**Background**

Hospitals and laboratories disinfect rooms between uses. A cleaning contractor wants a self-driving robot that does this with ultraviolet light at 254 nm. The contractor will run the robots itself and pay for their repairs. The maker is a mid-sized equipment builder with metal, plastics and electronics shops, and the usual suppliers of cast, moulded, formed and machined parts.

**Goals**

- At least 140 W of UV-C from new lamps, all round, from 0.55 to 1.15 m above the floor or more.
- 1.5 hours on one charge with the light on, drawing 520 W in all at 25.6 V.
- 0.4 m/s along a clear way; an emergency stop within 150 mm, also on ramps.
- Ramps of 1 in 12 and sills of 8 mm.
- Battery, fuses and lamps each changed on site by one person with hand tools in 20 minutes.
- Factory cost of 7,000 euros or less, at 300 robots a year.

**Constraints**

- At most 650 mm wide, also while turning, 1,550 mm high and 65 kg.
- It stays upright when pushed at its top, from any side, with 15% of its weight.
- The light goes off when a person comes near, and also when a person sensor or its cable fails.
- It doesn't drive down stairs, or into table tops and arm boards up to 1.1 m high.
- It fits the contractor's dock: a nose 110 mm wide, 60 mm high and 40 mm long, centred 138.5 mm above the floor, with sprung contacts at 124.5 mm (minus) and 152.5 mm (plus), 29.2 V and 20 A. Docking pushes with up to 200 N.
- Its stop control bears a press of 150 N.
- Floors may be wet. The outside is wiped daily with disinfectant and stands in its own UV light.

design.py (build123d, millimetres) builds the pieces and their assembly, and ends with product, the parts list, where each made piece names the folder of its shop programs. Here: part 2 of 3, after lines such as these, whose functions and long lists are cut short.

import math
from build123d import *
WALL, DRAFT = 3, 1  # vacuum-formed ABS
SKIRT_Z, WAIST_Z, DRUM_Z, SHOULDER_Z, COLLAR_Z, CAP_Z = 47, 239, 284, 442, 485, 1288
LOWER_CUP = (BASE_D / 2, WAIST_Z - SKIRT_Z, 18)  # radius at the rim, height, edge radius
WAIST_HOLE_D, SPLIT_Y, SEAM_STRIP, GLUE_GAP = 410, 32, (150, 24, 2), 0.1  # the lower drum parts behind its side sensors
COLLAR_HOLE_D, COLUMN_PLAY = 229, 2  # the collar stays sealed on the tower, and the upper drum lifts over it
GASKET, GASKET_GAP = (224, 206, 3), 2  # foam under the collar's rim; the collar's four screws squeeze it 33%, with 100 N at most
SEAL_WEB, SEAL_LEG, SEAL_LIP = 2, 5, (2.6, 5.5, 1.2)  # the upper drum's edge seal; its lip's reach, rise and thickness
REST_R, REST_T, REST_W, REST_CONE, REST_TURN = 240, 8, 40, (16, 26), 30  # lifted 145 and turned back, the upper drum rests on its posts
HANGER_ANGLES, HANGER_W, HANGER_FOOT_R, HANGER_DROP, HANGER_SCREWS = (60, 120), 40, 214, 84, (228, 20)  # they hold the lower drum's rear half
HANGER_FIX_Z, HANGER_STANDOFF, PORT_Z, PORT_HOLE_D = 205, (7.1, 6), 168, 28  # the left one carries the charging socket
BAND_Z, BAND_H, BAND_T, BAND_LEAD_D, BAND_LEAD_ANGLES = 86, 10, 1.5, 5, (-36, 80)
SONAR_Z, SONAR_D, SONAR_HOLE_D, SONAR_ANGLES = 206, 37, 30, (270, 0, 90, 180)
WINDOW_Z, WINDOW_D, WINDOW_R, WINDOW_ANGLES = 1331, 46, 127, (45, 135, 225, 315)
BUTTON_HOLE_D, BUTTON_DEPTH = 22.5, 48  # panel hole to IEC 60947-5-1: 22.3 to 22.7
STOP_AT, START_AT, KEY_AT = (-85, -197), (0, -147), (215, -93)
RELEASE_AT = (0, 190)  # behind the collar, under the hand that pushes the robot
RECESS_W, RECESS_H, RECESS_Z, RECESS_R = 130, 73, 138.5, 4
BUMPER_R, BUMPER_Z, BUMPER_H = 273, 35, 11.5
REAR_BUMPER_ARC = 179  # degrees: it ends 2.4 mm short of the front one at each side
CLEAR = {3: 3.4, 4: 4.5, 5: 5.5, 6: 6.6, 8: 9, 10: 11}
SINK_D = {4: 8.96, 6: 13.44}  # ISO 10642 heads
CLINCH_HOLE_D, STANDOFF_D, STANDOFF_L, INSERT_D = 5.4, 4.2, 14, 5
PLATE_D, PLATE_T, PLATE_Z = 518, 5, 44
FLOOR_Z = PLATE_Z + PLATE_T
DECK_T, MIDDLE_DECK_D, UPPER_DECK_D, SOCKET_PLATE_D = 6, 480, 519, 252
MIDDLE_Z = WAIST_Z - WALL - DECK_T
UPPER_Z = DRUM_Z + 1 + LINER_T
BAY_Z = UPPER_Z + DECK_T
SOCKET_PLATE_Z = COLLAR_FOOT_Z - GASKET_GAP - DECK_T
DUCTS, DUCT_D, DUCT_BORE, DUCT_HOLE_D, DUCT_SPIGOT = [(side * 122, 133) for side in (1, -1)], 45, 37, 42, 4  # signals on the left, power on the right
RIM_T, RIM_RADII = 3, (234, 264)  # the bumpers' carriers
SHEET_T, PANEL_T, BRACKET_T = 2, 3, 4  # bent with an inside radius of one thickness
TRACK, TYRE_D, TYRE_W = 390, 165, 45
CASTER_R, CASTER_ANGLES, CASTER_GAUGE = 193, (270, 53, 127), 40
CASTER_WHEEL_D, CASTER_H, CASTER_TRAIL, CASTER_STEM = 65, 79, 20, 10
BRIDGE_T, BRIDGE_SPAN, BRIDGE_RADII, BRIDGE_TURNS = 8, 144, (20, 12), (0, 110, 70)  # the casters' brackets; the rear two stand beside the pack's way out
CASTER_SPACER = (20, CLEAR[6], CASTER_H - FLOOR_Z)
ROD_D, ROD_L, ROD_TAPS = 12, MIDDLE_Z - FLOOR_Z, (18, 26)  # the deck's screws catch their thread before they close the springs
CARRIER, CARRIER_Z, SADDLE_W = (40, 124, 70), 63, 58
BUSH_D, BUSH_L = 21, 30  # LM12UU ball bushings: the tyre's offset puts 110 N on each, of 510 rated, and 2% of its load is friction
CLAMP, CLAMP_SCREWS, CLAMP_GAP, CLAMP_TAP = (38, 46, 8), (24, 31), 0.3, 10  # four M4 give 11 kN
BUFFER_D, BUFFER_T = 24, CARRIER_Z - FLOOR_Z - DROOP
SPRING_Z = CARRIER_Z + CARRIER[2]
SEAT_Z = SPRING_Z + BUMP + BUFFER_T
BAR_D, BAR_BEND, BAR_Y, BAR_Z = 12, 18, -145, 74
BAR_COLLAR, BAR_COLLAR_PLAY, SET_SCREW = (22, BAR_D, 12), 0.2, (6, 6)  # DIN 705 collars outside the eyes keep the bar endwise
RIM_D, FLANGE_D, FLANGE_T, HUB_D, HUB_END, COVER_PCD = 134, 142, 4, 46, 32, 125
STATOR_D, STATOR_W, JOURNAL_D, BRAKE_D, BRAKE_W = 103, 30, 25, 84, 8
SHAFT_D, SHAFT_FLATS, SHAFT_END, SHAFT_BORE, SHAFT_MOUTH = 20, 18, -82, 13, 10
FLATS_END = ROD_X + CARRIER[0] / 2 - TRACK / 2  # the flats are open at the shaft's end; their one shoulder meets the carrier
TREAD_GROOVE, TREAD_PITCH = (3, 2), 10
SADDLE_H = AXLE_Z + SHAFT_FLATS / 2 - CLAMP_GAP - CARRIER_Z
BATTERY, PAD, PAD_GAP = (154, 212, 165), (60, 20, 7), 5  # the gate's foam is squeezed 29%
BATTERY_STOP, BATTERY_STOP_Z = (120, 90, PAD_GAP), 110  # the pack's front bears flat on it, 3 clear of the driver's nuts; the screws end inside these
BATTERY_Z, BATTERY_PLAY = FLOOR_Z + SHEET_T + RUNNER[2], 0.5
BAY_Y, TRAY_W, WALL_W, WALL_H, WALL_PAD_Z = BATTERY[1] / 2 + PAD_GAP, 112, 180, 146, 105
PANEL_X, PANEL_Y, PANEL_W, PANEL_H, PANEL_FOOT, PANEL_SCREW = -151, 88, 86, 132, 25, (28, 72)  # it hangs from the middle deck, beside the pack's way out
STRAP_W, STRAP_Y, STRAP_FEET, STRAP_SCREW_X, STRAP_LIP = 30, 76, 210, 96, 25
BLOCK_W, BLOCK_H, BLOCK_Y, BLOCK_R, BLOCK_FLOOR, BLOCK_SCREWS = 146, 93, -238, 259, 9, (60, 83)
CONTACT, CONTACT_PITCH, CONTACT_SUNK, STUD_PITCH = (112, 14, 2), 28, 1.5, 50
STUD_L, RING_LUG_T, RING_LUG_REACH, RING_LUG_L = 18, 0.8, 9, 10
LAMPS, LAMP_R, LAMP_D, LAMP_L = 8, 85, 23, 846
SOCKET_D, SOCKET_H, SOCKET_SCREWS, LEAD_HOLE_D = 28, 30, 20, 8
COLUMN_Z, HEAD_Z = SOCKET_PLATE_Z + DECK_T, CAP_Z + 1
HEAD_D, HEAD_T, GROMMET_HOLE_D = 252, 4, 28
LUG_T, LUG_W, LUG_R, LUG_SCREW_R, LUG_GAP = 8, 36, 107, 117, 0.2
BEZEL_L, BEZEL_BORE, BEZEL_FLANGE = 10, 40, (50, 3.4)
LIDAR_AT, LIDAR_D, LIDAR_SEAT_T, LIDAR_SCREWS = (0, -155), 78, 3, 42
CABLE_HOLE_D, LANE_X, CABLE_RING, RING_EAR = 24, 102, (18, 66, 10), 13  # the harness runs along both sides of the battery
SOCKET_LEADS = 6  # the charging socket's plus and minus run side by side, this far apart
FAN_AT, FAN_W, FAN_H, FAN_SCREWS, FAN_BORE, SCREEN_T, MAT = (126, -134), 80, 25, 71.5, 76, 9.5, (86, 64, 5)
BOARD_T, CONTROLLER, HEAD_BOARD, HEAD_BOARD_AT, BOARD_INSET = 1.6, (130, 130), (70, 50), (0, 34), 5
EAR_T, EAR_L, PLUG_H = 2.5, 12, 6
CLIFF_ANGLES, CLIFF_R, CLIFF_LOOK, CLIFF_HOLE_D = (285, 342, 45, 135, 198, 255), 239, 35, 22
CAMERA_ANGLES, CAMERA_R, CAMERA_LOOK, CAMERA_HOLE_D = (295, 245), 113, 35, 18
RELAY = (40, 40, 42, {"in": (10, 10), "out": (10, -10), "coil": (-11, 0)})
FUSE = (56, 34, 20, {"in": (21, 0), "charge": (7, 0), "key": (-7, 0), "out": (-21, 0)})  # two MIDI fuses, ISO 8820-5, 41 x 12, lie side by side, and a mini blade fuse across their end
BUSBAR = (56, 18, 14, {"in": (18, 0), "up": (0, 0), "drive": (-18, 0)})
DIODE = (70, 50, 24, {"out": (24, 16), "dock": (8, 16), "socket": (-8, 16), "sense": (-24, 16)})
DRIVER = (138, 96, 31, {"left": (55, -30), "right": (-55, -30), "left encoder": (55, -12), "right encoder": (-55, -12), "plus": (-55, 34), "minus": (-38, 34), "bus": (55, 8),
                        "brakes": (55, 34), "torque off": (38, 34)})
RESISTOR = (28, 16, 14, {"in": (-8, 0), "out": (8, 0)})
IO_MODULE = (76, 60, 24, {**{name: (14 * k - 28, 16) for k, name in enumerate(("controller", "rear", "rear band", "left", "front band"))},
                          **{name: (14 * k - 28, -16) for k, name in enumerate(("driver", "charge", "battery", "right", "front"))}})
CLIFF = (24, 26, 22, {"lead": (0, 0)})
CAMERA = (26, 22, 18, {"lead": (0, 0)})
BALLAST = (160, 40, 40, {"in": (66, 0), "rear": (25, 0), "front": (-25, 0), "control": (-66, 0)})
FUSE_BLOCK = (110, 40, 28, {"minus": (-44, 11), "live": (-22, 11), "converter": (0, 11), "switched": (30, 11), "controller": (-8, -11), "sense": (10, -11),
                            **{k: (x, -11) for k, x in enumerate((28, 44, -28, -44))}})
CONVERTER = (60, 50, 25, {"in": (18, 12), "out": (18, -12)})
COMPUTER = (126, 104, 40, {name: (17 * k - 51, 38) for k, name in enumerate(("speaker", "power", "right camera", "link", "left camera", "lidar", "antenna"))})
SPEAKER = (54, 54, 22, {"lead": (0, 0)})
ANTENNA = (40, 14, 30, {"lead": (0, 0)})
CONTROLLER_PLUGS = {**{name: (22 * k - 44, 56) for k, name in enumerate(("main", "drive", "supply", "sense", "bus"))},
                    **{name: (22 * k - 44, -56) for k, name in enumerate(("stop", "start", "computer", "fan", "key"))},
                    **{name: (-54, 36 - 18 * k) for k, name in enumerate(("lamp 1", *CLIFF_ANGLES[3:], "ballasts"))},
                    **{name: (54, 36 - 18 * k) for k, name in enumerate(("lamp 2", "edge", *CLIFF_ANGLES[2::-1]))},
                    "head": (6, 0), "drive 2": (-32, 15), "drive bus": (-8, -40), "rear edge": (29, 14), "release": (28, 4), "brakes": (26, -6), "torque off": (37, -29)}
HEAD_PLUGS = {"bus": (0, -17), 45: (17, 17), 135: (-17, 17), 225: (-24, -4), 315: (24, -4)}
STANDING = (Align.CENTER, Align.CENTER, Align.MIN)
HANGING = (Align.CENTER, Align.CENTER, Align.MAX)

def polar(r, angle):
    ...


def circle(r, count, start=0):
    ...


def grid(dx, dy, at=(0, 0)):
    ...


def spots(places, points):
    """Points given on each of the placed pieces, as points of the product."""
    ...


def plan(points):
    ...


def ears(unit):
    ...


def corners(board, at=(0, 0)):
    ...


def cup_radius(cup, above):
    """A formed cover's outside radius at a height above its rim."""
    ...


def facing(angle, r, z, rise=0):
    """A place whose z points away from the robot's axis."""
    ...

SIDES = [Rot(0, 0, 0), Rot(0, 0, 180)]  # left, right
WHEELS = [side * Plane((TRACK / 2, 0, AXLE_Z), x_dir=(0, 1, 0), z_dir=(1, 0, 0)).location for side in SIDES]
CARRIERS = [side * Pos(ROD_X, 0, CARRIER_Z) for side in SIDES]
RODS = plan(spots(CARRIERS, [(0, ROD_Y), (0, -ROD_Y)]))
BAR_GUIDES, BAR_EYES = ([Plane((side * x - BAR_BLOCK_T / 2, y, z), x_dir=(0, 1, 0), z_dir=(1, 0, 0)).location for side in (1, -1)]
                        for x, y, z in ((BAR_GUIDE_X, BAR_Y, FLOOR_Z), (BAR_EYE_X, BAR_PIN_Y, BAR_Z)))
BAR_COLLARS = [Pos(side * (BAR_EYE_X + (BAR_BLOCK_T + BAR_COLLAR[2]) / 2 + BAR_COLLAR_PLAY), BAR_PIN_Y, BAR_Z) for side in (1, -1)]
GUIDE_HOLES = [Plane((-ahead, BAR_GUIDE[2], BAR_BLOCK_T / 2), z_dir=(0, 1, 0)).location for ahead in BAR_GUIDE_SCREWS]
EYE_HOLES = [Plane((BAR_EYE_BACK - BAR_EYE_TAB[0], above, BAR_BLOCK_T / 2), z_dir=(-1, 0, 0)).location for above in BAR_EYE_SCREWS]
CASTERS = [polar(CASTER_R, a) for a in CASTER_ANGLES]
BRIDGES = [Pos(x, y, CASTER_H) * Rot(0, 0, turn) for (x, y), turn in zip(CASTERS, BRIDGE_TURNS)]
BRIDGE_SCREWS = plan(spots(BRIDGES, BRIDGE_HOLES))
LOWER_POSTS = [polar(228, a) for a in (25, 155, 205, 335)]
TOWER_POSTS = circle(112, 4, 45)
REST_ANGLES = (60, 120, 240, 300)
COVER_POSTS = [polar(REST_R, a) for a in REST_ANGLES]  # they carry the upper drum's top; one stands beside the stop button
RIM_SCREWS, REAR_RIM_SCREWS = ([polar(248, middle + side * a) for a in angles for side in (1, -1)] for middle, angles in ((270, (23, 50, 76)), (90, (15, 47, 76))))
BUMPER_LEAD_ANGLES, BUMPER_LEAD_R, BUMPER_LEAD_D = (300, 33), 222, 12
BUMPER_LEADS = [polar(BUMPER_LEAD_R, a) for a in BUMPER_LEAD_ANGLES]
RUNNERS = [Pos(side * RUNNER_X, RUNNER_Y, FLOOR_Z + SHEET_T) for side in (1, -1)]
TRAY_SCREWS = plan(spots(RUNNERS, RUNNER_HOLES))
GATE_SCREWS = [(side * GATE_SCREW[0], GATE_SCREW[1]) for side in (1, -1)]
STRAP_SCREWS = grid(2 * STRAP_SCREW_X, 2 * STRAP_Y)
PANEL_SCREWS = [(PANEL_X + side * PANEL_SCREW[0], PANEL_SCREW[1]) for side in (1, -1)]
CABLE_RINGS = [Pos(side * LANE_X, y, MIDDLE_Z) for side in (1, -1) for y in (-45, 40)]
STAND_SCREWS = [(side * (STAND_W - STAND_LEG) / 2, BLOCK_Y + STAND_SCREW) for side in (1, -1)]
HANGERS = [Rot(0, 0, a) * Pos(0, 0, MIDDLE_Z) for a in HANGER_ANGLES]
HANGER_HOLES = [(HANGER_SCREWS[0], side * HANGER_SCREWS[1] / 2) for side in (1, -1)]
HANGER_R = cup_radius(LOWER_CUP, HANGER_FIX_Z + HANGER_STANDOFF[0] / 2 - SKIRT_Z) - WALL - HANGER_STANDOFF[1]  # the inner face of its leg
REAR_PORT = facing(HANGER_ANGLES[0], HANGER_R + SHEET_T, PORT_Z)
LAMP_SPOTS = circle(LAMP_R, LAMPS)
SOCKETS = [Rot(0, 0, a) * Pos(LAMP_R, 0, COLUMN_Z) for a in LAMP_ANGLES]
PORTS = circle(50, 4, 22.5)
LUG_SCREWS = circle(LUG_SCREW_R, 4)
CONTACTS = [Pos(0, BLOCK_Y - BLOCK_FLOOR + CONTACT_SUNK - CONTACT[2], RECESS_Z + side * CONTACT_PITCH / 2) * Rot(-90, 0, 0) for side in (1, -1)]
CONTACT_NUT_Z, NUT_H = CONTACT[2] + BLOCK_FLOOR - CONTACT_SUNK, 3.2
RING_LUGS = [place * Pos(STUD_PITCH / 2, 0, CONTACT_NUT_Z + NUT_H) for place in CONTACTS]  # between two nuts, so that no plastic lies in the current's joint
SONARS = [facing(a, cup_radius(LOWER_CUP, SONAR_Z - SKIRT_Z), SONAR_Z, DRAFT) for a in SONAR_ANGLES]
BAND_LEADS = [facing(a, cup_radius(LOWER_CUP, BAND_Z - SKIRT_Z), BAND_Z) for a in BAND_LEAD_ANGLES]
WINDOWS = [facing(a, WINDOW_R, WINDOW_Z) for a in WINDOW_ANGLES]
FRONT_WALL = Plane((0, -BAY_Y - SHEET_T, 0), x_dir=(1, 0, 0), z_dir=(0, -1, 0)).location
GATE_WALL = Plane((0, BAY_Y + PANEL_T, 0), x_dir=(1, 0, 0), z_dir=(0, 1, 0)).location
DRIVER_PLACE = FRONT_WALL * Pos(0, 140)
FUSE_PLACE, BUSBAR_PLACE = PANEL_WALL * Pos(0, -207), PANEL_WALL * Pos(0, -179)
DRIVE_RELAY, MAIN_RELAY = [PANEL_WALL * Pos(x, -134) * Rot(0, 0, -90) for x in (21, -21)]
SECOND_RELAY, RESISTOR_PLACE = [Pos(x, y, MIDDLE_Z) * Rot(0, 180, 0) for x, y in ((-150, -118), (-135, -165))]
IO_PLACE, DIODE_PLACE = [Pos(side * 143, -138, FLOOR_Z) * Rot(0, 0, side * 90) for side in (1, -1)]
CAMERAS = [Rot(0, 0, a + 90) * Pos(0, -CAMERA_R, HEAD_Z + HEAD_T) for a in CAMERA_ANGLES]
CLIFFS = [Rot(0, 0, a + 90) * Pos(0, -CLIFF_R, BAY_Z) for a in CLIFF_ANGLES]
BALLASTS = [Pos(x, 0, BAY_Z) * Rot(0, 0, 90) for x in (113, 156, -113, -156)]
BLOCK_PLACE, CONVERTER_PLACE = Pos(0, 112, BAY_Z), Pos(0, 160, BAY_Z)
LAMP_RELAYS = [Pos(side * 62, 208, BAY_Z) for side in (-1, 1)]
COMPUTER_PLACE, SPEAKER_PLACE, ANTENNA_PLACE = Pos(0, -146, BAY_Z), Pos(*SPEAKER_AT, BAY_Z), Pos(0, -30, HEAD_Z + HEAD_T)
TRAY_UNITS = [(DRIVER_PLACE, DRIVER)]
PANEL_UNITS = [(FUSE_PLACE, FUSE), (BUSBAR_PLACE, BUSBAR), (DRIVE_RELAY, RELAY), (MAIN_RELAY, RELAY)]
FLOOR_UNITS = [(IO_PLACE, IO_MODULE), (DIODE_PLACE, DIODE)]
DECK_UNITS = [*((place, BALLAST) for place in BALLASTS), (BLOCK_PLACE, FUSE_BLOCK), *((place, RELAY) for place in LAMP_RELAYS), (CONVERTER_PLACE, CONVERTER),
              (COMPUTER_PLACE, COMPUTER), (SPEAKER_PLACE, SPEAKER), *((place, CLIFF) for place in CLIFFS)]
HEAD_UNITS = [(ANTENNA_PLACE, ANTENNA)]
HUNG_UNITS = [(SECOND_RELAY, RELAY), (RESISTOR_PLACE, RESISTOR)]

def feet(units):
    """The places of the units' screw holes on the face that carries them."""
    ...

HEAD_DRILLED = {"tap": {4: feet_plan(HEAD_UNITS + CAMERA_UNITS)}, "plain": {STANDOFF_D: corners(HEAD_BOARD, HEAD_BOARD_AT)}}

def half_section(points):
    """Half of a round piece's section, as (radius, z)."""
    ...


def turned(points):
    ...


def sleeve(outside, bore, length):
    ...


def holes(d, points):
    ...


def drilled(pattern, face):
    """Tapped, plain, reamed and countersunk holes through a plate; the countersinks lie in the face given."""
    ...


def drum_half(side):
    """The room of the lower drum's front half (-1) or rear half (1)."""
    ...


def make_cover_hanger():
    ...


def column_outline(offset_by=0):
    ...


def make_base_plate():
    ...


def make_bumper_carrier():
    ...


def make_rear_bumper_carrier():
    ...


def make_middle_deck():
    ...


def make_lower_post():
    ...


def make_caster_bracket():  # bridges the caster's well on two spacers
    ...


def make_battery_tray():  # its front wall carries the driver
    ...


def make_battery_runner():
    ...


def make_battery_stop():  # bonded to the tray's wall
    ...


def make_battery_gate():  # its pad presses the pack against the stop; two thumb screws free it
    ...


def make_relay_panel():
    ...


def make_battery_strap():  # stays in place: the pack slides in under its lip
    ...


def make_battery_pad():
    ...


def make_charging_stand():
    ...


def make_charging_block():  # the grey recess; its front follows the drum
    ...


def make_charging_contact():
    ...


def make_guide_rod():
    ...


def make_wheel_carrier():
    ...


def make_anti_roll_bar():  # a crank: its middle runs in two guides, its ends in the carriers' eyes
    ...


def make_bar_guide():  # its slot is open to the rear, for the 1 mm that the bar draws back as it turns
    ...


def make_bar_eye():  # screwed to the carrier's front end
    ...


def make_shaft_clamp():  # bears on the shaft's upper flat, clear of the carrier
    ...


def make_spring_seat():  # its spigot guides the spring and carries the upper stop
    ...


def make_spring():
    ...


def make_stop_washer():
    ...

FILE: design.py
def make_head_plate():  # closes the cap from below
    with BuildPart() as plate:
        add(sleeve(HEAD_D, CABLE_HOLE_D, HEAD_T))
        holes(CLEAR[6], PORTS)
        holes(GROMMET_HOLE_D, LAMP_SPOTS)
        holes(CLEAR[4], LUG_SCREWS)
        holes(CAMERA_HOLE_D, plan(place.position for place in CAMERAS))
        drilled(HEAD_DRILLED, HEAD_T)
    return plate.part


def bare_board(size):
    with BuildPart() as board:
        with BuildSketch():
            RectangleRounded(*size, 3)
        extrude(amount=BOARD_T)
        holes(3.2, corners(size))
    return board.part


def make_controller_board():
    return bare_board(CONTROLLER)


def make_head_board():
    return bare_board(HEAD_BOARD)


# ---- Standard parts
KEY_SIZE = {3: 2, 3.5: 2, 4: 2.5, 5: 3, 6: 4, 8: 6}


def screw(d, length, head):
    """A screw of that head outline, with its socket."""
    top, neck = max(z for _, z in head), min(z for _, z in head)
    with BuildPart() as piece:
        revolve(half_section([(0, -length), (d / 2 - 0.4, -length), (d / 2, 0.4 - length), (d / 2, neck), *[p for p in head if p[0] > d / 2 or p[1] > neck], (0, top)]), Axis.Z)
        with BuildSketch(Plane.XY.offset(top)):
            RegularPolygon(KEY_SIZE[d] / 2, 6, major_radius=False)
        extrude(amount=-0.35 * d, mode=Mode.SUBTRACT)
    return piece.part


def cap_screw(d, length):  # ISO 4762
    r = {3: 5.5, 4: 7, 5: 8.5, 6: 10, 8: 13}[d] / 2
    return screw(d, length, [(r, 0), (r, 0.9 * d), (0.9 * r, d)])


def button_screw(d, length):  # ISO 7380
    r, high = {3: 5.7, 4: 7.6, 5: 9.5, 6: 10.5}[d] / 2, 0.55 * d
    return screw(d, length, [(r, 0), (r, 0.15 * high), (0.9 * r, 0.4 * high), (0.47 * r, high)])


def sunk_screw(d, length):  # ISO 10642
    return screw(d, length, [(d / 2, (d - SINK_D[d]) / 2), (SINK_D[d] / 2, 0)])


def make_flange_screw():  # ISO 7380-2
    return screw(6, 16, [(6.8, 0), (6.8, 1.2), (5, 1.2), (2.5, 3.3)])


def make_thumb_screw():  # DIN 464
    return turned([(0, -10), (2.1, -10), (2.5, -9.6), (2.5, 0), (5, 0), (5, 7.5), (10, 7.5), (10, 11.5), (0, 11.5)])


def make_set_screw():  # ISO 4026
    d, length = SET_SCREW
    with BuildPart() as piece:
        revolve(half_section([(0, -length), (0.4 * d, -length), (d / 2, 0.1 * d - length), (d / 2, 0), (0, 0)]), Axis.Z)
        with BuildSketch():
            RegularPolygon(d / 4, 6, major_radius=False)
        extrude(amount=-0.35 * d, mode=Mode.SUBTRACT)
    return piece.part


def make_bar_collar():
    outside, bore, width = BAR_COLLAR
    with BuildPart() as collar:
        Cylinder(outside / 2, width, rotation=(0, 90, 0))
        Cylinder(bore / 2, width, rotation=(0, 90, 0), mode=Mode.SUBTRACT)
        Cylinder(SET_SCREW[0] / 2, outside, align=STANDING, mode=Mode.SUBTRACT)
    return collar.part


def make_tapping_screw():
    return screw(3.5, 13, [(3.3, 0), (3.3, 1.7), (2.25, 2.9)])


def nut(d, flats, height):
    with BuildPart() as piece:
        with BuildSketch():
            RegularPolygon(flats / 2, 6, major_radius=False)
            Circle(d / 2, mode=Mode.SUBTRACT)
        extrude(amount=height)
    return piece.part


def make_lock_nut():
    with BuildPart() as piece:
        add(nut(CASTER_STEM, 16, 8.4))
        revolve(half_section([(5, 8.4), (7.5, 8.4), (6.4, 11.4), (5, 11.4)]), Axis.Z)
    return piece.part


def make_clinch_nut():
    return turned([(2, -0.9), (CLINCH_HOLE_D / 2, -0.9), (CLINCH_HOLE_D / 2, 0), (3.95, 0), (3.95, 2), (2, 2)])


def make_stud():
    return turned([(0, 0), (2, 0), (2, STUD_L - 0.5), (1.55, STUD_L), (0, STUD_L)])


def make_ring_lug():
    with BuildPart() as lug:
        with BuildSketch():
            SlotCenterPoint((-RING_LUG_REACH / 2, 0), (0, 0), 8)
        extrude(amount=RING_LUG_T)
        Hole(4.3 / 2)
        with Locations((-RING_LUG_REACH, 0)):
            Cylinder(3, RING_LUG_L, align=STANDING)
    return lug.part


def make_insert():
    return turned([(2, 0), (INSERT_D / 2, 0), (INSERT_D / 2, -LUG_T), (2, -LUG_T)])


PILLAR_L = COLLAR_Z - WALL - COLUMN_Z


def make_pillar():
    with BuildPart() as pillar:
        with BuildSketch():
            RegularPolygon(4, 6, major_radius=False)
        extrude(amount=PILLAR_L)
        Cylinder(2, 8, align=HANGING)
        with Locations((0, 0, PILLAR_L)):
            Hole(2, 10)
    return pillar.part


def make_bush():  # set in retaining compound; its balls aren't drawn
    bore, r = ROD_D / 2 + 0.02, BUSH_D / 2 - 0.015
    return turned([(bore + 0.4, 0), (r - 0.3, 0), (r, -0.3), (r, 0.5 - BUSH_L), (r - 0.5, -BUSH_L), (bore + 0.4, -BUSH_L), (bore, 0.4 - BUSH_L), (bore, -0.4)])


def grommet(hole, bore, wall):
    r = hole / 2
    return turned([(bore / 2, -1.5), (r + 1, -1.5), (r + 1, 0), (r, 0), (r, wall), (r + 2, wall), (r + 2, wall + 2), (bore / 2, wall + 2)])


def lamp_grommet(wall):
    """Only a lip 0.6 thick touches the tube, which slides through with about 10 N."""
    r, free, lip, top = GROMMET_HOLE_D / 2, LAMP_D / 2 + 1, LAMP_D / 2 - 0.2, wall + 2
    return turned([(free, -1.5), (r + 1, -1.5), (r + 1, 0), (r, 0), (r, wall), (r + 2, wall), (r + 2, top - 1), (free, top), (lip, top), (lip, top - 0.6), (free, top - 0.6)])


def make_column_seal():  # a U-section on the edge of the collar's opening, squeezed 20% against the column
    with BuildPart() as seal:
        extrude(Plane.XY.offset(-1.5) * column_outline(COLUMN_PLAY + 3), WALL + 3)
        extrude(column_outline(COLUMN_PLAY + 4), WALL, mode=Mode.SUBTRACT)
        extrude(column_outline(COLUMN_PLAY), WALL)
        extrude(column_outline(-0.5), 2 * WALL, both=True, mode=Mode.SUBTRACT)
    return seal.part


def make_drum_seal():
    """A U-section on the edge of the upper drum's opening. Its lip is bent 1 mm by the collar's wall, about 10 N in all, and sheds liquid outward; its lower leg rests on the socket plate."""
    edge, (reach, rise, thick) = COLLAR_HOLE_D / 2, SEAL_LIP
    web, leg = edge - SEAL_WEB, edge + SEAL_LEG
    return turned([(web, -GASKET_GAP), (leg, -GASKET_GAP), (leg, 0), (edge, 0), (edge, WALL), (leg, WALL), (leg, WALL + 0.5), (web + thick / 2, WALL + 1.5),
                   (web - reach + thick, WALL + rise), (web - reach, WALL + rise), (web, WALL)])


def cable_bush(hole, bore):
    """A rubber bush, 3% over its hole, with its flange under z = 0."""
    r = 1.03 * hole / 2
    return turned([(bore / 2, -1.2), (r + 1.4, -1.2), (r + 1.4, 0), (r, 0), (r, 3.2), (r - 0.6, 4), (bore / 2, 4)])


def make_cable_ring():
    width, height, length = CABLE_RING
    with BuildPart() as ring:
        with BuildSketch(Plane.XZ):
            with Locations((0, -height / 2)):
                Rectangle(width, height)
                RectangleRounded(width - 2 * EAR_T, height - 2 * EAR_T, 4, mode=Mode.SUBTRACT)
        extrude(amount=length / 2, both=True)
        with Locations((0, RING_EAR / 2 + 3, 0)):
            Box(width, RING_EAR + 6, EAR_T, align=HANGING)
        holes(CLEAR[4], [(0, RING_EAR)])
    return ring.part


# ---- Bought units
def unit_box(unit, fins=0):
    """A cased unit with two screw ears, and its studs and sockets on top."""
    length, width, height, plugs = unit
    with BuildPart() as box:
        with BuildSketch():
            RectangleRounded(length, width, 3)
        extrude(amount=height)
        if fins:
            with Locations((0, -4, height)), GridLocations(7, 0, fins, 1):
                Box(4, width / 2, 5, align=HANGING, mode=Mode.SUBTRACT)
        with BuildSketch():
            RectangleRounded(length + 2 * EAR_L, max(12, width - 20), 3)
        extrude(amount=EAR_T)
        holes(CLEAR[4], ears(unit))
        with Locations(*[(x, y, height) for x, y in plugs.values()]):
            Box(9, 8, PLUG_H, align=STANDING)
    return box.part


def make_cliff_sensor():
    with BuildPart() as sensor:
        add(unit_box(CLIFF))
        with Locations(Pos(0, 5, 2) * Rot(-CLIFF_LOOK, 0, 0)):
            Cylinder(5, 8, align=HANGING, mode=Mode.SUBTRACT)  # its slanted window
    return sensor.part


def make_depth_camera():
    with BuildPart() as camera:
        add(unit_box(CAMERA))
        Cylinder(CAMERA_HOLE_D / 2 - 0.3, HEAD_T, align=HANGING)  # its nose ends flush under the head plate
        with Locations(Pos(0, 1, 2 - HEAD_T) * Rot(-CAMERA_LOOK, 0, 0)):
            Cylinder(3, 6, align=HANGING, mode=Mode.SUBTRACT)  # its slanted lens
    return camera.part


BATTERY_PLUG, BATTERY_PLUG_AT, BATTERY_POLES = (48, 14, 16), (-36, 142), {"plus": -16, "minus": -2, "data": 16}
BATTERY_HANDLE, BATTERY_HANDLE_Z = (110, 34, 12), 90


def make_battery():  # one keyed plug and a handle on its rear face
    on_face = (Align.CENTER, Align.MIN, Align.CENTER)
    with BuildPart() as battery:
        Box(*BATTERY, align=STANDING)
        fillet(battery.edges(), 4)
        with Locations((BATTERY_PLUG_AT[0], BATTERY[1] / 2, BATTERY_PLUG_AT[1])):
            Box(*BATTERY_PLUG, align=on_face)
        with Locations((0, BATTERY[1] / 2, BATTERY_HANDLE_Z)):
            Box(*BATTERY_HANDLE, align=on_face)
            Box(BATTERY_HANDLE[0] - 20, BATTERY_HANDLE[1] - 9, BATTERY_HANDLE[2], align=on_face, mode=Mode.SUBTRACT)
    return battery.part


FLANGE_Z = TYRE_W / 2 + FLANGE_T
MOTOR_LEADS = ((7, -2.6), (4.5, 3.7))  # phases, 3 x 2.5 mm2; encoder and brake: diameter, and height in the shaft's bore


def make_motor_shaft():  # the wheel's fixed part: shaft, brake housing and stator
    shaft, brake, journal, stator, brake_z = SHAFT_D / 2, BRAKE_D / 2, JOURNAL_D / 2, STATOR_D / 2, -FLANGE_Z - 0.5
    with BuildPart() as fixed:
        revolve(half_section([(0, SHAFT_END + SHAFT_MOUTH), (SHAFT_BORE / 2, SHAFT_END + SHAFT_MOUTH), (SHAFT_BORE / 2, SHAFT_END), (shaft - 0.5, SHAFT_END), (shaft, SHAFT_END + 0.5),
                              (shaft, brake_z - BRAKE_W), (brake - 1, brake_z - BRAKE_W), (brake, brake_z - BRAKE_W + 1), (brake, brake_z), (journal, brake_z), (journal, -STATOR_W / 2),
                              (stator, -STATOR_W / 2), (stator, STATOR_W / 2), (journal, STATOR_W / 2), (journal, FLANGE_Z), (0, FLANGE_Z)]), Axis.Z)
        with Locations((0, 0, FLATS_END)), GridLocations(0, SHAFT_FLATS + 4, 1, 2):
            Box(2 * SHAFT_D, 4, -SHAFT_END, align=HANGING, mode=Mode.SUBTRACT)
    return fixed.part


def make_motor_shell():  # the wheel's turning part, with its magnets, bearings and screwed cover
    rim, flange, edge, bore, gap, side = RIM_D / 2, FLANGE_D / 2, TYRE_W / 2, JOURNAL_D / 2 + 0.03, STATOR_D / 2 + 0.6, STATOR_W / 2 + 0.1
    with BuildPart() as shell:
        revolve(half_section([(bore, -FLANGE_Z), (flange, -FLANGE_Z), (flange, -edge), (rim, -edge), (rim, edge), (flange, edge), (flange, FLANGE_Z), (HUB_D / 2 + 12, FLANGE_Z), (HUB_D / 2, HUB_END),
                              (0, HUB_END), (0, FLANGE_Z + 1), (bore, FLANGE_Z + 1), (bore, side), (gap, side), (gap, -side), (bore, -side)]), Axis.Z)
        with Locations((0, 0, -FLANGE_Z)), PolarLocations(COVER_PCD / 2, 6):
            Cylinder(3.5, 1, align=STANDING, mode=Mode.SUBTRACT)  # the cover's screw heads
    return shell.part


def make_tyre():  # grooved rubber grips a wet floor
    with BuildPart() as tyre:
        Cylinder(TYRE_D / 2, TYRE_W)
        fillet(tyre.edges().filter_by(GeomType.CIRCLE), 7)
        Hole(RIM_D / 2)
        with BuildSketch(Plane.XZ):
            with Locations((TYRE_D / 2, 0)), GridLocations(0, TREAD_PITCH, 1, 2):
                Rectangle(2 * TREAD_GROOVE[1], TREAD_GROOVE[0])
        revolve(axis=Axis.Z, mode=Mode.SUBTRACT)
    return tyre.part


STEM_L = 22


def make_caster_stem():
    return turned([(0, STEM_L), (4.4, STEM_L), (5, STEM_L - 0.6), (5, 0), (11, 0), (11, -5), (4, -5), (4, -16), (6, -16), (6, -18), (0, -18)])


CASTER_AXLE = CASTER_WHEEL_D / 2 - CASTER_H


def make_caster_fork():
    with BuildPart() as fork:
        with BuildSketch(Plane.YZ):
            with Locations((CASTER_TRAIL, CASTER_AXLE)):
                Circle(11)
            with Locations((0, -16)):
                Rectangle(18, 8)
            make_hull()
            with Locations((CASTER_TRAIL, CASTER_AXLE)):
                Circle(4.05, mode=Mode.SUBTRACT)
        extrude(amount=CASTER_GAUGE / 2 - 6.8, both=True)
        with Locations((0, 0, -5)):
            Cylinder(17, 7, align=HANGING)
            Cylinder(13, 15, align=HANGING)
        revolve(half_section([(0, -5), (4.05, -5), (4.05, -15.9), (6.1, -15.9), (6.1, -18.2), (0, -18.2)]), Axis.Z, mode=Mode.SUBTRACT)
    return fork.part


def make_caster_wheels():
    with BuildPart() as wheels:
        with Locations((0, 0, CASTER_GAUGE / 2), (0, 0, -CASTER_GAUGE / 2)):
            Cylinder(CASTER_WHEEL_D / 2, 13)
        fillet(wheels.edges().filter_by(GeomType.CIRCLE), 3)
        Cylinder(4, CASTER_GAUGE)
    return wheels.part


def safety_edge(arc):
    with BuildPart() as edge:
        with BuildSketch(Plane.XZ) as section:
            with Locations((PLATE_D / 2 - 4, 0)):
                Rectangle(BUMPER_R - PLATE_D / 2 + 4, BUMPER_H, align=Align.MIN)
            fillet(section.vertices().group_by(Axis.X)[-1], 4)
            with Locations((0, PLATE_Z - RIM_T - BUMPER_Z)):
                Rectangle(RIM_RADII[1], RIM_T, align=Align.MIN, mode=Mode.SUBTRACT)
                Rectangle(PLATE_D / 2 + 1, BUMPER_H, align=Align.MIN, mode=Mode.SUBTRACT)
        revolve(axis=-Axis.Z, revolution_arc=arc)
    return edge.part


def light_band(side):
    low, high = (cup_radius(LOWER_CUP, BAND_Z + z - SKIRT_Z) + 0.05 for z in (-BAND_H / 2, BAND_H / 2))
    with BuildPart() as band:
        revolve(half_section([(low, -BAND_H / 2), (low + BAND_T, 0.5 - BAND_H / 2), (high + BAND_T, BAND_H / 2 - 0.5), (high, BAND_H / 2)]), Axis.Z)
        add(drum_half(side), mode=Mode.INTERSECT)
    return band.part


SONAR_BODY_D, SONAR_L = 18, 24


def make_sonar_sleeve():
    bore, r = SONAR_BODY_D / 2 - 0.2, SONAR_HOLE_D / 2 + 0.35  # squeezed inside and outside, with a barb behind the wall
    return turned([(bore, 2.5), (SONAR_D / 2 - 3, 2.5), (SONAR_D / 2, 0.8), (SONAR_D / 2, 0), (r, 0), (r, -4), (r + 0.7, -4), (r, -8), (r - 1.3, -12), (bore, -12)])


def make_sonar():
    r = SONAR_BODY_D / 2
    return turned([(0, 1.5), (r - 0.8, 1.5), (r, 0.7), (r, 1 - SONAR_L), (r - 1, -SONAR_L), (0, -SONAR_L)])


PIR_L = 26


def make_person_sensor():
    r = BEZEL_BORE / 2 - 0.05
    with BuildPart() as sensor:
        with BuildSketch(Plane.XZ):
            with BuildLine():
                Polyline((r, -1.5), (r, -BEZEL_L), (r + 1.5, -BEZEL_L), (r + 1.5, -16), (5, -16), (5, -PIR_L), (0, -PIR_L), (0, 1))
                TangentArc((0, 1), (r, -1.5), tangent=(1, 0))  # Fresnel window
            make_face()
        revolve(axis=Axis.Z)
    return sensor.part


def panel_switch(bezel, rise):
    """A 22 mm switch: bezel on the panel, thread M22 x 1, contacts and socket below."""
    return turned([(0, rise), (bezel / 2 - 1, rise), (bezel / 2, rise - 1), (bezel / 2, 0), (11, 0), (11, -14), (10.2, -14), (10.2, 8 - BUTTON_DEPTH),
                   (6, 8 - BUTTON_DEPTH), (6, -BUTTON_DEPTH), (0, -BUTTON_DEPTH)])


def make_key_switch():
    with BuildPart() as switch:
        add(panel_switch(25, 2))
        with Locations((0, 0, 2)):
            Box(9, 2, 8, align=HANGING, mode=Mode.SUBTRACT)
    return switch.part


def push_button():
    with BuildPart() as button:
        add(panel_switch(25, 2))
        revolve(half_section([(8, 2), (9, 2), (9, 1), (8, 1)]), Axis.Z, mode=Mode.SUBTRACT)
    return button.part


def make_charging_socket():
    with BuildPart() as socket:
        add(panel_switch(25, 2))
        revolve(half_section([(6.5, 2), (8.5, 2), (8.5, -10), (6.5, -10)]), Axis.Z, mode=Mode.SUBTRACT)
        with Locations((0, 0, 2)), GridLocations(6, 0, 2, 1):
            Hole(1.25, 10)
    return socket.part


def make_stop_knob():
    with BuildPart() as knob:
        revolve(half_section([(0, 2), (14, 2), (14, 13), (16, 15), (16, 32), (0, 32)]), Axis.Z)
        fillet(knob.edges().sort_by(Axis.Z)[-1], 3)
    return knob.part


def make_lidar_base():
    with BuildPart() as base:
        revolve(half_section([(0, 0), (LIDAR_D / 2, 0), (LIDAR_D / 2, 18), (8, 18), (8, 24), (10, 24), (10, 26), (0, 26)]), Axis.Z)
        with GridLocations(LIDAR_SCREWS, LIDAR_SCREWS, 2, 2):
            Cylinder(3 / 2, 7, align=STANDING, mode=Mode.SUBTRACT)
    return base.part


def make_lidar_head():
    with BuildPart() as head:
        revolve(half_section([(8.05, 18), (LIDAR_D / 2 - 1, 18.6), (LIDAR_D / 2 - 2, 39), (0, 39), (0, 26.1), (10.1, 26.1), (10.1, 23.9), (8.05, 23.9)]), Axis.Z)
        fillet(head.edges().sort_by(Axis.Z)[-1], 3)
        with Locations(Pos(0, 6 - LIDAR_D / 2, 29) * Rot(90, 0, 0)), GridLocations(16, 0, 2, 1):
            Cylinder(5, 10, align=STANDING, mode=Mode.SUBTRACT)  # sender and receiver
    return head.part


def make_fan():
    with BuildPart() as fan:
        with BuildSketch():
            RectangleRounded(FAN_W, FAN_W, 4)
            Circle(FAN_BORE / 2, mode=Mode.SUBTRACT)
            Circle(16)
        extrude(amount=FAN_H)
        with PolarLocations(0, 2):
            Box(FAN_BORE + 1, 4, 3, align=STANDING)
        with PolarLocations(26, 7), Locations((0, 0, 14)):
            Box(22, 18, 1.2, rotation=(40, 0, 0))
        holes(CLEAR[4], grid(FAN_SCREWS, FAN_SCREWS))
    return fan.part


def make_filter_mat():  # under the slot's ceiling: it is drawn out forward by its end, with every cover on
    with BuildPart() as mat:
        with Locations((MAT[0] / 2 - MAT[1] / 2, 0, SCREEN_T / 2)):
            Box(*MAT)
    return mat.part


def make_dust_screen():
    with BuildPart() as screen:
        with BuildSketch():
            RectangleRounded(FAN_W, FAN_W, 4)
            with GridLocations(10, 10, 6, 6):
                Rectangle(8.5, 8.5, mode=Mode.SUBTRACT)
        extrude(amount=SCREEN_T)
        holes(4, grid(FAN_SCREWS, FAN_SCREWS))
        add(make_filter_mat(), mode=Mode.SUBTRACT)
    return screen.part


PIN_D, PIN_L, PINS = 2.35, 7, (7.9, 6.35)  # G10q


def make_lamp():
    with BuildPart() as lamp:
        Cylinder(LAMP_D / 2, LAMP_L, align=STANDING)
        chamfer(lamp.edges().filter_by(GeomType.CIRCLE), 1)
        with GridLocations(*PINS, 2, 2):
            Cylinder(PIN_D / 2, PIN_L, align=HANGING)
    return lamp.part


def make_lamp_socket():
    with BuildPart() as socket:
        Cylinder(SOCKET_D / 2, SOCKET_H, align=STANDING)
        chamfer(socket.edges().sort_by(Axis.Z)[-1], 1)
        with Locations((0, 0, SOCKET_H)), GridLocations(*PINS, 2, 2):
            Hole(PIN_D / 2, PIN_L + 1)
        with GridLocations(0, SOCKET_SCREWS, 1, 2):
            Cylinder(3 / 2, 8, align=STANDING, mode=Mode.SUBTRACT)
    return socket.part


# ---- Cables
def plug(place, unit, name):
    return (place * Pos(*unit[3][name], unit[2] + PLUG_H)).position


def way(d, points):
    """Points and directions along straight runs, joined by bends of 3.2 diameters' radius."""
    points = [Vector(*p) for p in points]
    heads = [(b - a).normalized() for a, b in zip(points, points[1:])]
    stations = [(points[0], heads[0])]
    for corner, before, after in zip(points[1:], heads, heads[1:]):
        back = 3.2 * d * math.tan(math.radians(before.get_angle(after)) / 2)
        stations += [(corner - before * back, before), (corner + after * back, after)]
    return stations + [(points[-1], heads[-1])]

def cable(d, points, colour="black", riding=None, count=0):
    """The first count stations ride on a moving body."""
    return {"d": d, "finish": colour + " rubber", "through": [[riding if k < count else "frame", list(p), list(h)] for k, (p, h) in enumerate(way(d, points))]}


def up(p, z):
    return Vector(p.X, p.Y, z)


def out(p, y):
    return Vector(p.X, y, p.Z)


def arch(a, b, z, *between):
    """From one upright terminal to another at height z."""
    return [a, up(a, z), *[(x, y, z) for x, y in between], up(b, z), b]


def link(a, b, y):
    """From one terminal on the relay panel or the battery to another."""
    return [a, out(a, y), out(b, y), b]


def lane(z, start, end, side=1):
    return [(side * LANE_X, start, z), (side * LANE_X, end, z)]


def climb(terminal, y, z, riser, top):
    """From the relay panel out to y, up to z, across to the power duct, and up it."""
    return [terminal, out(terminal, y), (terminal.X, y, z), up(riser, z), up(riser, top)]


def harness():
    driver, io, block, computer, fuse, minus, diode, converter = ({name: plug(place, unit, name) for name in unit[3]} for place, unit in (
        (DRIVER_PLACE, DRIVER), (IO_PLACE, IO_MODULE), (BLOCK_PLACE, FUSE_BLOCK), (COMPUTER_PLACE, COMPUTER), (FUSE_PLACE, FUSE), (BUSBAR_PLACE, BUSBAR),
        (DIODE_PLACE, DIODE), (CONVERTER_PLACE, CONVERTER)))
    drive, second, main, lamp_1, lamp_2 = ({name: plug(place, RELAY, name) for name in RELAY[3]} for place in (DRIVE_RELAY, SECOND_RELAY, MAIN_RELAY, *LAMP_RELAYS))
    board = {name: Vector(x, y, UPPER_Z + STANDOFF_L + BOARD_T) for name, (x, y) in CONTROLLER_PLUGS.items()}
    head = {name: Vector(HEAD_BOARD_AT[0] + x, HEAD_BOARD_AT[1] + y, HEAD_Z + STANDOFF_L + BOARD_T) for name, (x, y) in HEAD_PLUGS.items()}
    pack = {name: Vector(BATTERY_PLUG_AT[0] + x, BATTERY[1] / 2 + BATTERY_PLUG[1], BATTERY_Z + BATTERY_PLUG_AT[1]) for name, x in BATTERY_POLES.items()}
    dock_plus, dock_minus = spots(RING_LUGS, [(-RING_LUG_REACH, 0, RING_LUG_L)])
    left_duct, right_duct = ([Vector(at[0] + x, at[1] + y, 0) for x, y in [*circle(11, 6), (0, 0)]] for at in DUCTS)
    front, left, rear, right = spots(SONARS, [(0, 0, -SONAR_L)])
    behind = spots(SONARS, [(0, 0, -SONAR_L - 20)])
    socket_plus, socket_minus = ([*spots([REAR_PORT], [(0, -aside, -BUTTON_DEPTH), (0, -aside, -BUTTON_DEPTH - 18)]), *[(x + aside, y, z) for x, y, z in lane(172, 110, -60)]]
                                 for aside in (SOCKET_LEADS / 2, -SOCKET_LEADS / 2))
    cables = []

    (phase_d, phase_y), (signal_d, signal_y) = MOTOR_LEADS
    for side, name, wheel in zip((1, -1), ("left", "right"), WHEELS):  # each rises in a bow, which takes up the wheel's travel
        phases = spots([wheel], [(0, phase_y, SHAFT_END + SHAFT_MOUTH), (0, phase_y, SHAFT_END - 23)])
        signals = spots([wheel], [(0, signal_y, SHAFT_END + SHAFT_MOUTH), (0, signal_y, SHAFT_END - 15)])
        power, encoder = driver[name], driver[name + " encoder"]
        cables += [cable(phase_d, [*phases, (side * 90, -55, 128), (side * 98, -120, 104), (side * 106, -174, power.Z), out(power, -174), power], riding=name + " carrier", count=3),
                   cable(signal_d, [*signals, up(signals[-1], 145), (side * 97, -90, 145), (side * 97, -168, encoder.Z), out(encoder, -168), encoder], "grey", name + " carrier", 3)]

    power = [link(pack["plus"], fuse["in"], 152), link(fuse["out"], main["in"], 156), link(main["out"], drive["in"], 156),
             [drive["out"], out(drive["out"], 162), (-LANE_X, 145, 110), (-92, 110, 150), (-92, 85, 186), *lane(186, 62, -66, -1), (-125, -92, 160), up(second["in"], 160), second["in"]],
             [second["out"], up(second["out"], 160), (-150, -178, 168), out(driver["plus"], -172), driver["plus"]],
             [dock_plus, out(dock_plus, -205), (-110, -195, dock_plus.Z), up(diode["dock"], dock_plus.Z), diode["dock"]],
             [*socket_plus, (LANE_X, -195, 162), (-120, -188, 162), up(diode["socket"], 162), diode["socket"]],
             [diode["out"], up(diode["out"], 179), *lane(179, -80, 125, -1), (-112, 162, 172), out(fuse["charge"], 162), fuse["charge"]],
             [*climb(main["out"], 163, 220, right_duct[2], 384), (-100, 156, 384), up(block["live"], 384), block["live"]],
             arch(block["live"], lamp_1["in"], 364), arch(lamp_1["out"], lamp_2["in"], 360), arch(lamp_2["out"], block["switched"], 372)]
    returns = [link(pack["minus"], minus["in"], 146),
               [minus["drive"], out(minus["drive"], 135), (-125, 135, 165), (-LANE_X, 115, 186), *lane(193, 62, -182, -1), out(driver["minus"], -182), driver["minus"]],
               [dock_minus, out(dock_minus, -198), out(driver["minus"], -172), driver["minus"]],
               [*socket_minus, (LANE_X - SOCKET_LEADS, -184, 162), out(driver["minus"], -182), driver["minus"]],
               [*climb(minus["up"], 136, 218, right_duct[5], 375), up(block["minus"], 375), block["minus"]]]
    cables += [cable(5, points, "red") for points in power] + [cable(5, points) for points in returns]

    cables += [cable(3, arch(plug(RESISTOR_PLACE, RESISTOR, end), second[end], z), "red") for end, z in (("in", 171), ("out", 167))]

    bumper, rear_bumper = (Vector(*polar(PLATE_D / 2 - 4, a), BUMPER_Z + 3.5) for a in BUMPER_LEAD_ANGLES)
    riser, rear_bumper_riser = (Vector(*polar(BUMPER_LEAD_R - 1, a), bumper.Z) for a in BUMPER_LEAD_ANGLES)
    front_band, front_riser, rear_band, rear_riser = spots(BAND_LEADS, [(0, 0, 0), (0, 0, -24)])
    signals = [  # the covers' leads have loops, to draw the cover off and unplug them
        [io["front"], up(io["front"], 214), (110, -195, 214), (-90, -185, 214), (-90, -218, SONAR_Z), behind[0], front],
        [io["left"], up(io["left"], SONAR_Z), (175, -70, SONAR_Z), behind[1], left],
        [io["rear"], up(io["rear"], SONAR_Z), *lane(SONAR_Z, -75, 135), (55, 175, SONAR_Z), (55, 175, 90), (0, 185, 90), (0, 185, SONAR_Z), rear],
        [io["right"], up(io["right"], 221), (-95, -120, 221), (-112, -84, 221), (-180, -70, 215), behind[3], right],
        [io["front band"], up(io["front band"], 190), up(front_riser, 190), front_riser, front_band],
        [io["rear band"], up(io["rear band"], 220), *lane(220, -68, 135), (70, 165, 216), (70, 165, 100), (30, 215, 100), (30, 215, 190), up(rear_riser, 150), rear_riser, rear_band],
        [io["driver"], up(io["driver"], driver["bus"].Z), (90, -180, driver["bus"].Z), out(driver["bus"], -180), driver["bus"]],
        arch(io["charge"], diode["sense"], 137, (95, -208), (-95, -208)),
        [pack["data"], out(pack["data"], 136), (-LANE_X, 136, 212), *lane(200, 62, -165, -1), up(io["battery"], 200) + (-40, -20), up(io["battery"], 200), io["battery"]],
        [driver["brakes"], out(driver["brakes"], -164), (LANE_X, -164, 179), *lane(179, -100, 100), up(left_duct[2], 179), up(left_duct[2], 410), (44, 96, 410), up(board["brakes"], 410), board["brakes"]],
        [driver["torque off"], out(driver["torque off"], -176), (LANE_X, -176, 193), *lane(193, -100, 100), up(left_duct[1], 193), up(left_duct[1], 416), (48, 96, 416), up(board["torque off"], 416), board["torque off"]],
        [second["coil"], up(second["coil"], 168), (-112, -104, 168), *lane(207, -84, 105, -1), up(right_duct[0], 207), up(right_duct[0], 398), (-44, 96, 398), up(board["drive 2"], 398), board["drive 2"]],
        [second["out"], up(second["out"], 152), (-112, -128, 152), *lane(214, -96, 120, -1), up(right_duct[6], 214), up(right_duct[6], 422), (-36, 96, 422), (-14, 20, 422), up(board["drive bus"], 400), board["drive bus"]],
        [rear_bumper, rear_bumper_riser, up(rear_bumper_riser, 205), up(left_duct[0], 205), up(left_duct[0], 422), (36, 96, 422), up(board["rear edge"], 422), board["rear edge"]],
        [bumper, riser, up(riser, 186), *lane(186, -85, 90), up(left_duct[5], 186), up(left_duct[5], 404), (60, 92, 404), up(board["edge"], 380), board["edge"]],
        [io["controller"], up(io["controller"], 200), *lane(200, -90, 90), up(left_duct[4], 200), up(left_duct[4], 392), (56, 100, 392), up(board["bus"], 392), board["bus"]],
        [(*LIDAR_AT, WAIST_Z), (*LIDAR_AT, 208), (LANE_X - 10, -150, 208), *lane(213, -110, 90), up(left_duct[3], 213), up(left_duct[3], 398), (50, 100, 398), (34, 20, 398), up(computer["lidar"], 366), computer["lidar"]],
        [*climb(drive["coil"], 170, 224, right_duct[1], 404), (-40, 104, 404), up(board["drive"], 404), board["drive"]],
        [*climb(main["coil"], 164, 225, right_duct[3], 416), (-55, 100, 416), up(board["main"], 416), board["main"]],
        [fuse["key"], out(fuse["key"], 146), up(right_duct[4], 214), up(right_duct[4], 410), (-58, 96, 410), up(board["main"] + (-4, 0), 410), board["main"] + (-4, 0)],
        arch(block["converter"], converter["in"], 345), arch(block["controller"], board["supply"], 345), arch(block["sense"], board["sense"], 345),
        arch(converter["out"], computer["power"], 390, (-30, 30)),
        arch(board["computer"], computer["link"], 356),
        arch(board["lamp 1"], lamp_1["coil"], 354, (-60, 80), (-66, 150)), arch(board["lamp 2"], lamp_2["coil"], 354, (62, 80), (62, 150)),
        arch(plug(SPEAKER_PLACE, SPEAKER, "lead"), computer["speaker"], 356),
        arch(board["fan"], Vector(FAN_AT[0] - FAN_W / 2 + 10, FAN_AT[1] + FAN_W / 2 - 2, BAY_Z + FAN_H), 346, (55, -96)),
        *[arch(Vector(*at, SHOULDER_Z - BUTTON_DEPTH), board[name], z, *loop) for name, at, z, loop in (  # long enough for the drum to stand on its posts
            ("stop", STOP_AT, 364, [(-90, -160), (-205, -120), (-60, -95)]), ("start", START_AT, 373, [(60, -215), (-60, -170)]), ("key", KEY_AT, 360, [(200, -20), (160, -185), (58, -112)]),
            ("release", RELEASE_AT, 380, [(-60, 235), (90, 190), (20, 120)]))],
        [board["head"], up(board["head"], 1305), (14, -8, 1334), up(head["bus"], 1334), head["bus"]],
        [computer["antenna"], up(computer["antenna"], 388), (-6, 0, 388), (-6, 0, 1342), up(plug(ANTENNA_PLACE, ANTENNA, "lead"), 1342), plug(ANTENNA_PLACE, ANTENNA, "lead")]]
    for name, place, y in zip(("left camera", "right camera"), CAMERAS, (6, -6)):
        lead = plug(place, CAMERA, "lead")
        signals.append([computer[name], up(computer[name], 386 + y), (0, y, 386 + y), (0, y, 1346), up(lead, 1340), lead])
    turns = {285: [(66, -60), (60, -100)], 342: [(100, -45), (185, -45)], 45: [(100, 45), (185, 45)], 135: [(-100, 45), (-185, 45)], 198: [(-100, -45), (-185, -45)], 255: [(-70, -45), (-62, -100)]}
    signals += [arch(board[angle], plug(place, CLIFF, "lead"), 340 if angle in (285, 255) else 350, *turns[angle]) for angle, place in zip(CLIFF_ANGLES, CLIFFS)]
    control = [plug(place, BALLAST, "control") for place in BALLASTS]
    signals += [arch(board["ballasts"], control[0], 384, (60, -58)), arch(control[0], control[1], 355), arch(board["ballasts"], control[2], 356), arch(control[2], control[3], 355)]
    for k, (angle, window) in enumerate(zip(WINDOW_ANGLES, WINDOWS)):  # a loop each, to lift the cap and unplug them
        back, turn = spots([window], [(0, 0, -PIR_L), (0, 0, -PIR_L - 20)])
        z = 1350 + 6 * k
        signals.append([back, turn, (*polar(100, angle + math.copysign(60, -turn.X)), z), up(head[angle], z), head[angle]])
    cables += [cable(3.5, points, "grey") for points in signals]

    served = {(0, "rear"): 1, (1, "rear"): 0, (1, "front"): 7, (0, "front"): 6, (2, "front"): 5, (3, "front"): 4, (3, "rear"): 3, (2, "rear"): 2}
    for k, place in enumerate(BALLASTS):
        feed = plug(place, BALLAST, "in")
        cables.append(cable(4.5, arch(block[k], feed, 370 - 8 * (k % 2), (math.copysign(95, feed.X), 100))))
    for (k, end), holder in served.items():
        start, finish = plug(BALLASTS[k], BALLAST, end), SOCKETS[holder].position
        cables.append(cable(4, [start, up(start, 368), up(finish, 410), finish], "white"))  # fluoropolymer
    case, column = (feet(DECK_UNITS)[1] * Pos(0, 0, EAR_T + 2.2)).position, Vector(*PORTS[3], SOCKET_PLATE_Z - 6)
    cables.append(cable(3, [case, up(case, 350), (100, -56, 366), up(column, 390), column], "green"))  # bonds the column to the ballasts' cases
    return cables


def at(points, z, flipped=False):
    return [Pos(x, y, z) * Rot(180 * flipped, 0, 0) for x, y in points]


def on(places, *shifts):
    return [place * shift for place in places for shift in shifts]


if __name__ == "__main__":
    flip, ear = Rot(180, 0, 0), Pos(0, 0, EAR_T)
    deck_z = MIDDLE_Z + DECK_T
    studs = on(CONTACTS, Pos(STUD_PITCH / 2, 0), Pos(-STUD_PITCH / 2, 0))
    board_posts = at(corners(CONTROLLER), UPPER_Z) + at(corners(HEAD_BOARD, HEAD_BOARD_AT), HEAD_Z)
    strip_z = BAND_Z + 50
    wall_r = cup_radius(LOWER_CUP, strip_z - SKIRT_Z) - WALL
    seam_angle, strip_r = math.degrees(math.asin(SPLIT_Y / wall_r)), math.sqrt(wall_r**2 - SEAM_STRIP[1]**2 / 4) - GLUE_GAP - SEAM_STRIP[2]
    rests = [Rot(0, 0, a + REST_TURN) * Pos(REST_R, 0, BAY_Z + 1) for a in REST_ANGLES]

    def each(places, piece):
        return [place * piece for place in places]

    assembly = Compound(children=[
        Pos(0, 0, PLATE_Z) * make_base_plate(),  # Base plate-1
        Pos(0, 0, PLATE_Z - RIM_T) * make_bumper_carrier(),  # Bumper carrier-1
        Pos(0, 0, BUMPER_Z) * safety_edge(180),  # Safety edge-1
        Pos(0, 0, PLATE_Z - RIM_T) * make_rear_bumper_carrier(),  # Rear bumper carrier-1
        Pos(0, 0, BUMPER_Z) * Rot(0, 0, 90 + REAR_BUMPER_ARC / 2) * safety_edge(REAR_BUMPER_ARC),  # Rear safety edge-1
        *each(at(RIM_SCREWS + REAR_RIM_SCREWS, PLATE_Z - RIM_T, True), button_screw(4, 8)),  # Bumper screw
        *each(at(BUMPER_LEADS, PLATE_Z), grommet(BUMPER_LEAD_D, 9, PLATE_T)),  # Lead grommet
        *each(BRIDGES, make_caster_bracket()),  # Caster bracket
        *each(at(BRIDGE_SCREWS, FLOOR_Z), sleeve(*CASTER_SPACER)),  # Caster spacer
        *each(at(BRIDGE_SCREWS, CASTER_H + BRIDGE_T), cap_screw(6, 45)),  # Bracket screw
        *each(at(STAND_SCREWS, FLOOR_Z + BRACKET_T), button_screw(5, 10)),  # Stand screw
        *each(at(CASTERS, CASTER_H), make_caster_stem()),  # Caster stem
        *each(at(CASTERS, CASTER_H), make_caster_fork()),  # Caster fork
        *each(on(at(CASTERS, CASTER_H), Pos(0, CASTER_TRAIL, CASTER_AXLE) * Rot(0, 90, 0)), make_caster_wheels()),  # Caster wheels
        *each(at(CASTERS, CASTER_H + BRIDGE_T), make_lock_nut()),  # Caster nut
        *each(at(LOWER_POSTS, FLOOR_Z), make_lower_post()),  # Lower post
        *each(at(RODS, FLOOR_Z), make_guide_rod()),  # Guide rod
        *each(at(LOWER_POSTS, PLATE_Z, True), button_screw(6, 16)),  # Post screw
        *each(at(RODS, PLATE_Z, True), make_flange_screw()),  # Rod foot screw
        *each(at(RODS, FLOOR_Z) + at(RODS, SEAT_Z - BUFFER_T), make_stop_washer()),  # Stop washer
        *each(CARRIERS, make_wheel_carrier()),  # Wheel carrier
        *each(at(RODS, SPRING_Z) + at(RODS, CARRIER_Z, True), make_bush()),  # Bush
        *each(on(CARRIERS, Pos(0, 0, SADDLE_H + CLAMP_GAP)), make_shaft_clamp()),  # Shaft clamp
        *each(on(CARRIERS, *at(grid(*CLAMP_SCREWS), SADDLE_H + CLAMP_GAP + CLAMP[2])), cap_screw(4, 16)),  # Clamp screw
        *each(at(RODS, SPRING_Z), make_spring()),  # Spring
        *each(at(RODS, SEAT_Z), make_spring_seat()),  # Spring seat
        Pos(0, BAR_Y, BAR_Z) * make_anti_roll_bar(),  # Anti-roll bar-1
        *each(BAR_GUIDES, make_bar_guide()),  # Bar guide
        *each(on(BAR_GUIDES, *GUIDE_HOLES), cap_screw(5, 45)),  # Guide screw
        *each(BAR_EYES, make_bar_eye()),  # Bar eye
        *each(on(BAR_EYES, *EYE_HOLES), cap_screw(4, 20)),  # Eye screw
        *each(BAR_COLLARS, make_bar_collar()),  # Bar collar
        *each(on(BAR_COLLARS, Pos(0, 0, BAR_D / 2 + SET_SCREW[1])), make_set_screw()),  # Set screw
        *each(WHEELS, make_motor_shaft()),  # Motor shaft
        *each(WHEELS, make_motor_shell()),  # Motor shell
        *each(WHEELS, make_tyre()),  # Tyre
        Pos(0, 0, FLOOR_Z) * make_battery_tray(),  # Battery tray-1
        *each(RUNNERS, make_battery_runner()),  # Battery runner
        *each(at(TRAY_SCREWS, BATTERY_Z), sunk_screw(6, 16)),  # Runner screw
        Pos(0, 0, FLOOR_Z + SHEET_T) * make_battery_gate(),  # Battery gate-1
        *each(at(GATE_SCREWS, FLOOR_Z + SHEET_T + PANEL_T), make_thumb_screw()),  # Thumb screw
        Pos(PANEL_X, 0, MIDDLE_Z) * make_relay_panel(),  # Relay panel-1
        *each(at(PANEL_SCREWS, MIDDLE_Z - PANEL_T, True), button_screw(5, 8)),  # Panel screw
        *each(at(STRAP_SCREWS, FLOOR_Z + SHEET_T), button_screw(5, 8)),  # Floor screw
        *each(on(feet(TRAY_UNITS), Pos(0, 0, -SHEET_T) * flip) + on(feet(PANEL_UNITS), Pos(0, 0, -PANEL_T) * flip), make_clinch_nut()),  # Clinch nut
        FRONT_WALL * Pos(0, BATTERY_STOP_Z, -SHEET_T) * flip * make_battery_stop(),  # Battery stop-1
        GATE_WALL * Pos(0, -WALL_PAD_Z, -PANEL_T) * flip * make_battery_pad(),  # Battery pad-1
        Pos(0, 0, BATTERY_Z) * make_battery(),  # Battery-1
        *each(on(SIDES, *at([(0, STRAP_Y), (0, -STRAP_Y)], FLOOR_Z)), make_battery_strap()),  # Battery strap
        DRIVER_PLACE * unit_box(DRIVER, 11),  # Motor driver-1
        FUSE_PLACE * unit_box(FUSE),  # Main fuse-1
        BUSBAR_PLACE * unit_box(BUSBAR),  # Busbar-1
        *each([DRIVE_RELAY, MAIN_RELAY, *LAMP_RELAYS, SECOND_RELAY], unit_box(RELAY)),  # Relay
        RESISTOR_PLACE * unit_box(RESISTOR),  # Precharge resistor-1
        DIODE_PLACE * unit_box(DIODE, 7),  # Charge diode-1
        IO_PLACE * unit_box(IO_MODULE),  # IO module-1
        *each(CLIFFS, make_cliff_sensor()),  # Cliff sensor
        *each(on(feet(TRAY_UNITS), ear), button_screw(4, 6)),  # Driver screw
        *each(on(feet(PANEL_UNITS), ear), button_screw(4, 8)),  # Wall screw
        *each(on(feet(FLOOR_UNITS + DECK_UNITS + HEAD_UNITS + HUNG_UNITS), ear), button_screw(4, 8)),  # Unit screw
        Pos(0, BLOCK_Y, FLOOR_Z) * make_charging_stand(),  # Charging stand-1
        Pos(0, BLOCK_Y, RECESS_Z) * make_charging_block(),  # Charging block-1
        *each(CONTACTS, make_charging_contact()),  # Charging contact
        *each(studs, make_stud()),  # Contact stud
        *each(on(studs, Pos(0, 0, CONTACT_NUT_Z)) + on(RING_LUGS, Pos(0, 0, RING_LUG_T)), nut(4, 7, NUT_H)),  # Contact nut
        *each(RING_LUGS, make_ring_lug()),  # Ring lug
        *each(on([Pos(0, BLOCK_Y, RECESS_Z) * Rot(-90, 0, 0)], *at(grid(*BLOCK_SCREWS), BRACKET_T)), make_tapping_screw()),  # Block screw
        Pos(0, 0, MIDDLE_Z) * make_middle_deck(),  # Middle deck-1
        *each(at(LOWER_POSTS, deck_z) + at(TOWER_POSTS + COVER_POSTS, UPPER_Z, True) + at(TOWER_POSTS, COLUMN_Z), sunk_screw(6, 20)),  # Deck screw
        *each(at(RODS, deck_z), sunk_screw(6, 30)),  # Rod head screw
        *each(HANGERS, make_cover_hanger()),  # Cover hanger
        *each(on(HANGERS, *at(HANGER_HOLES, -SHEET_T, True)), button_screw(4, 8)),  # Hanger screw
        *each([facing(a, HANGER_R, HANGER_FIX_Z) for a in HANGER_ANGLES], sleeve(HANGER_STANDOFF[0], 4, HANGER_STANDOFF[1])),  # Hanger standoff
        REAR_PORT * make_charging_socket(),  # Charging socket-1
        *each(CABLE_RINGS, make_cable_ring()),  # Cable ring
        *each(on(CABLE_RINGS, Pos(0, RING_EAR, -EAR_T) * flip), button_screw(4, 8)),  # Ring screw
        *each([Pos(*LIDAR_AT, MIDDLE_Z), Pos(0, 0, SOCKET_PLATE_Z), Pos(0, 0, HEAD_Z + HEAD_T) * flip], cable_bush(CABLE_HOLE_D, 19)),  # Cable bush
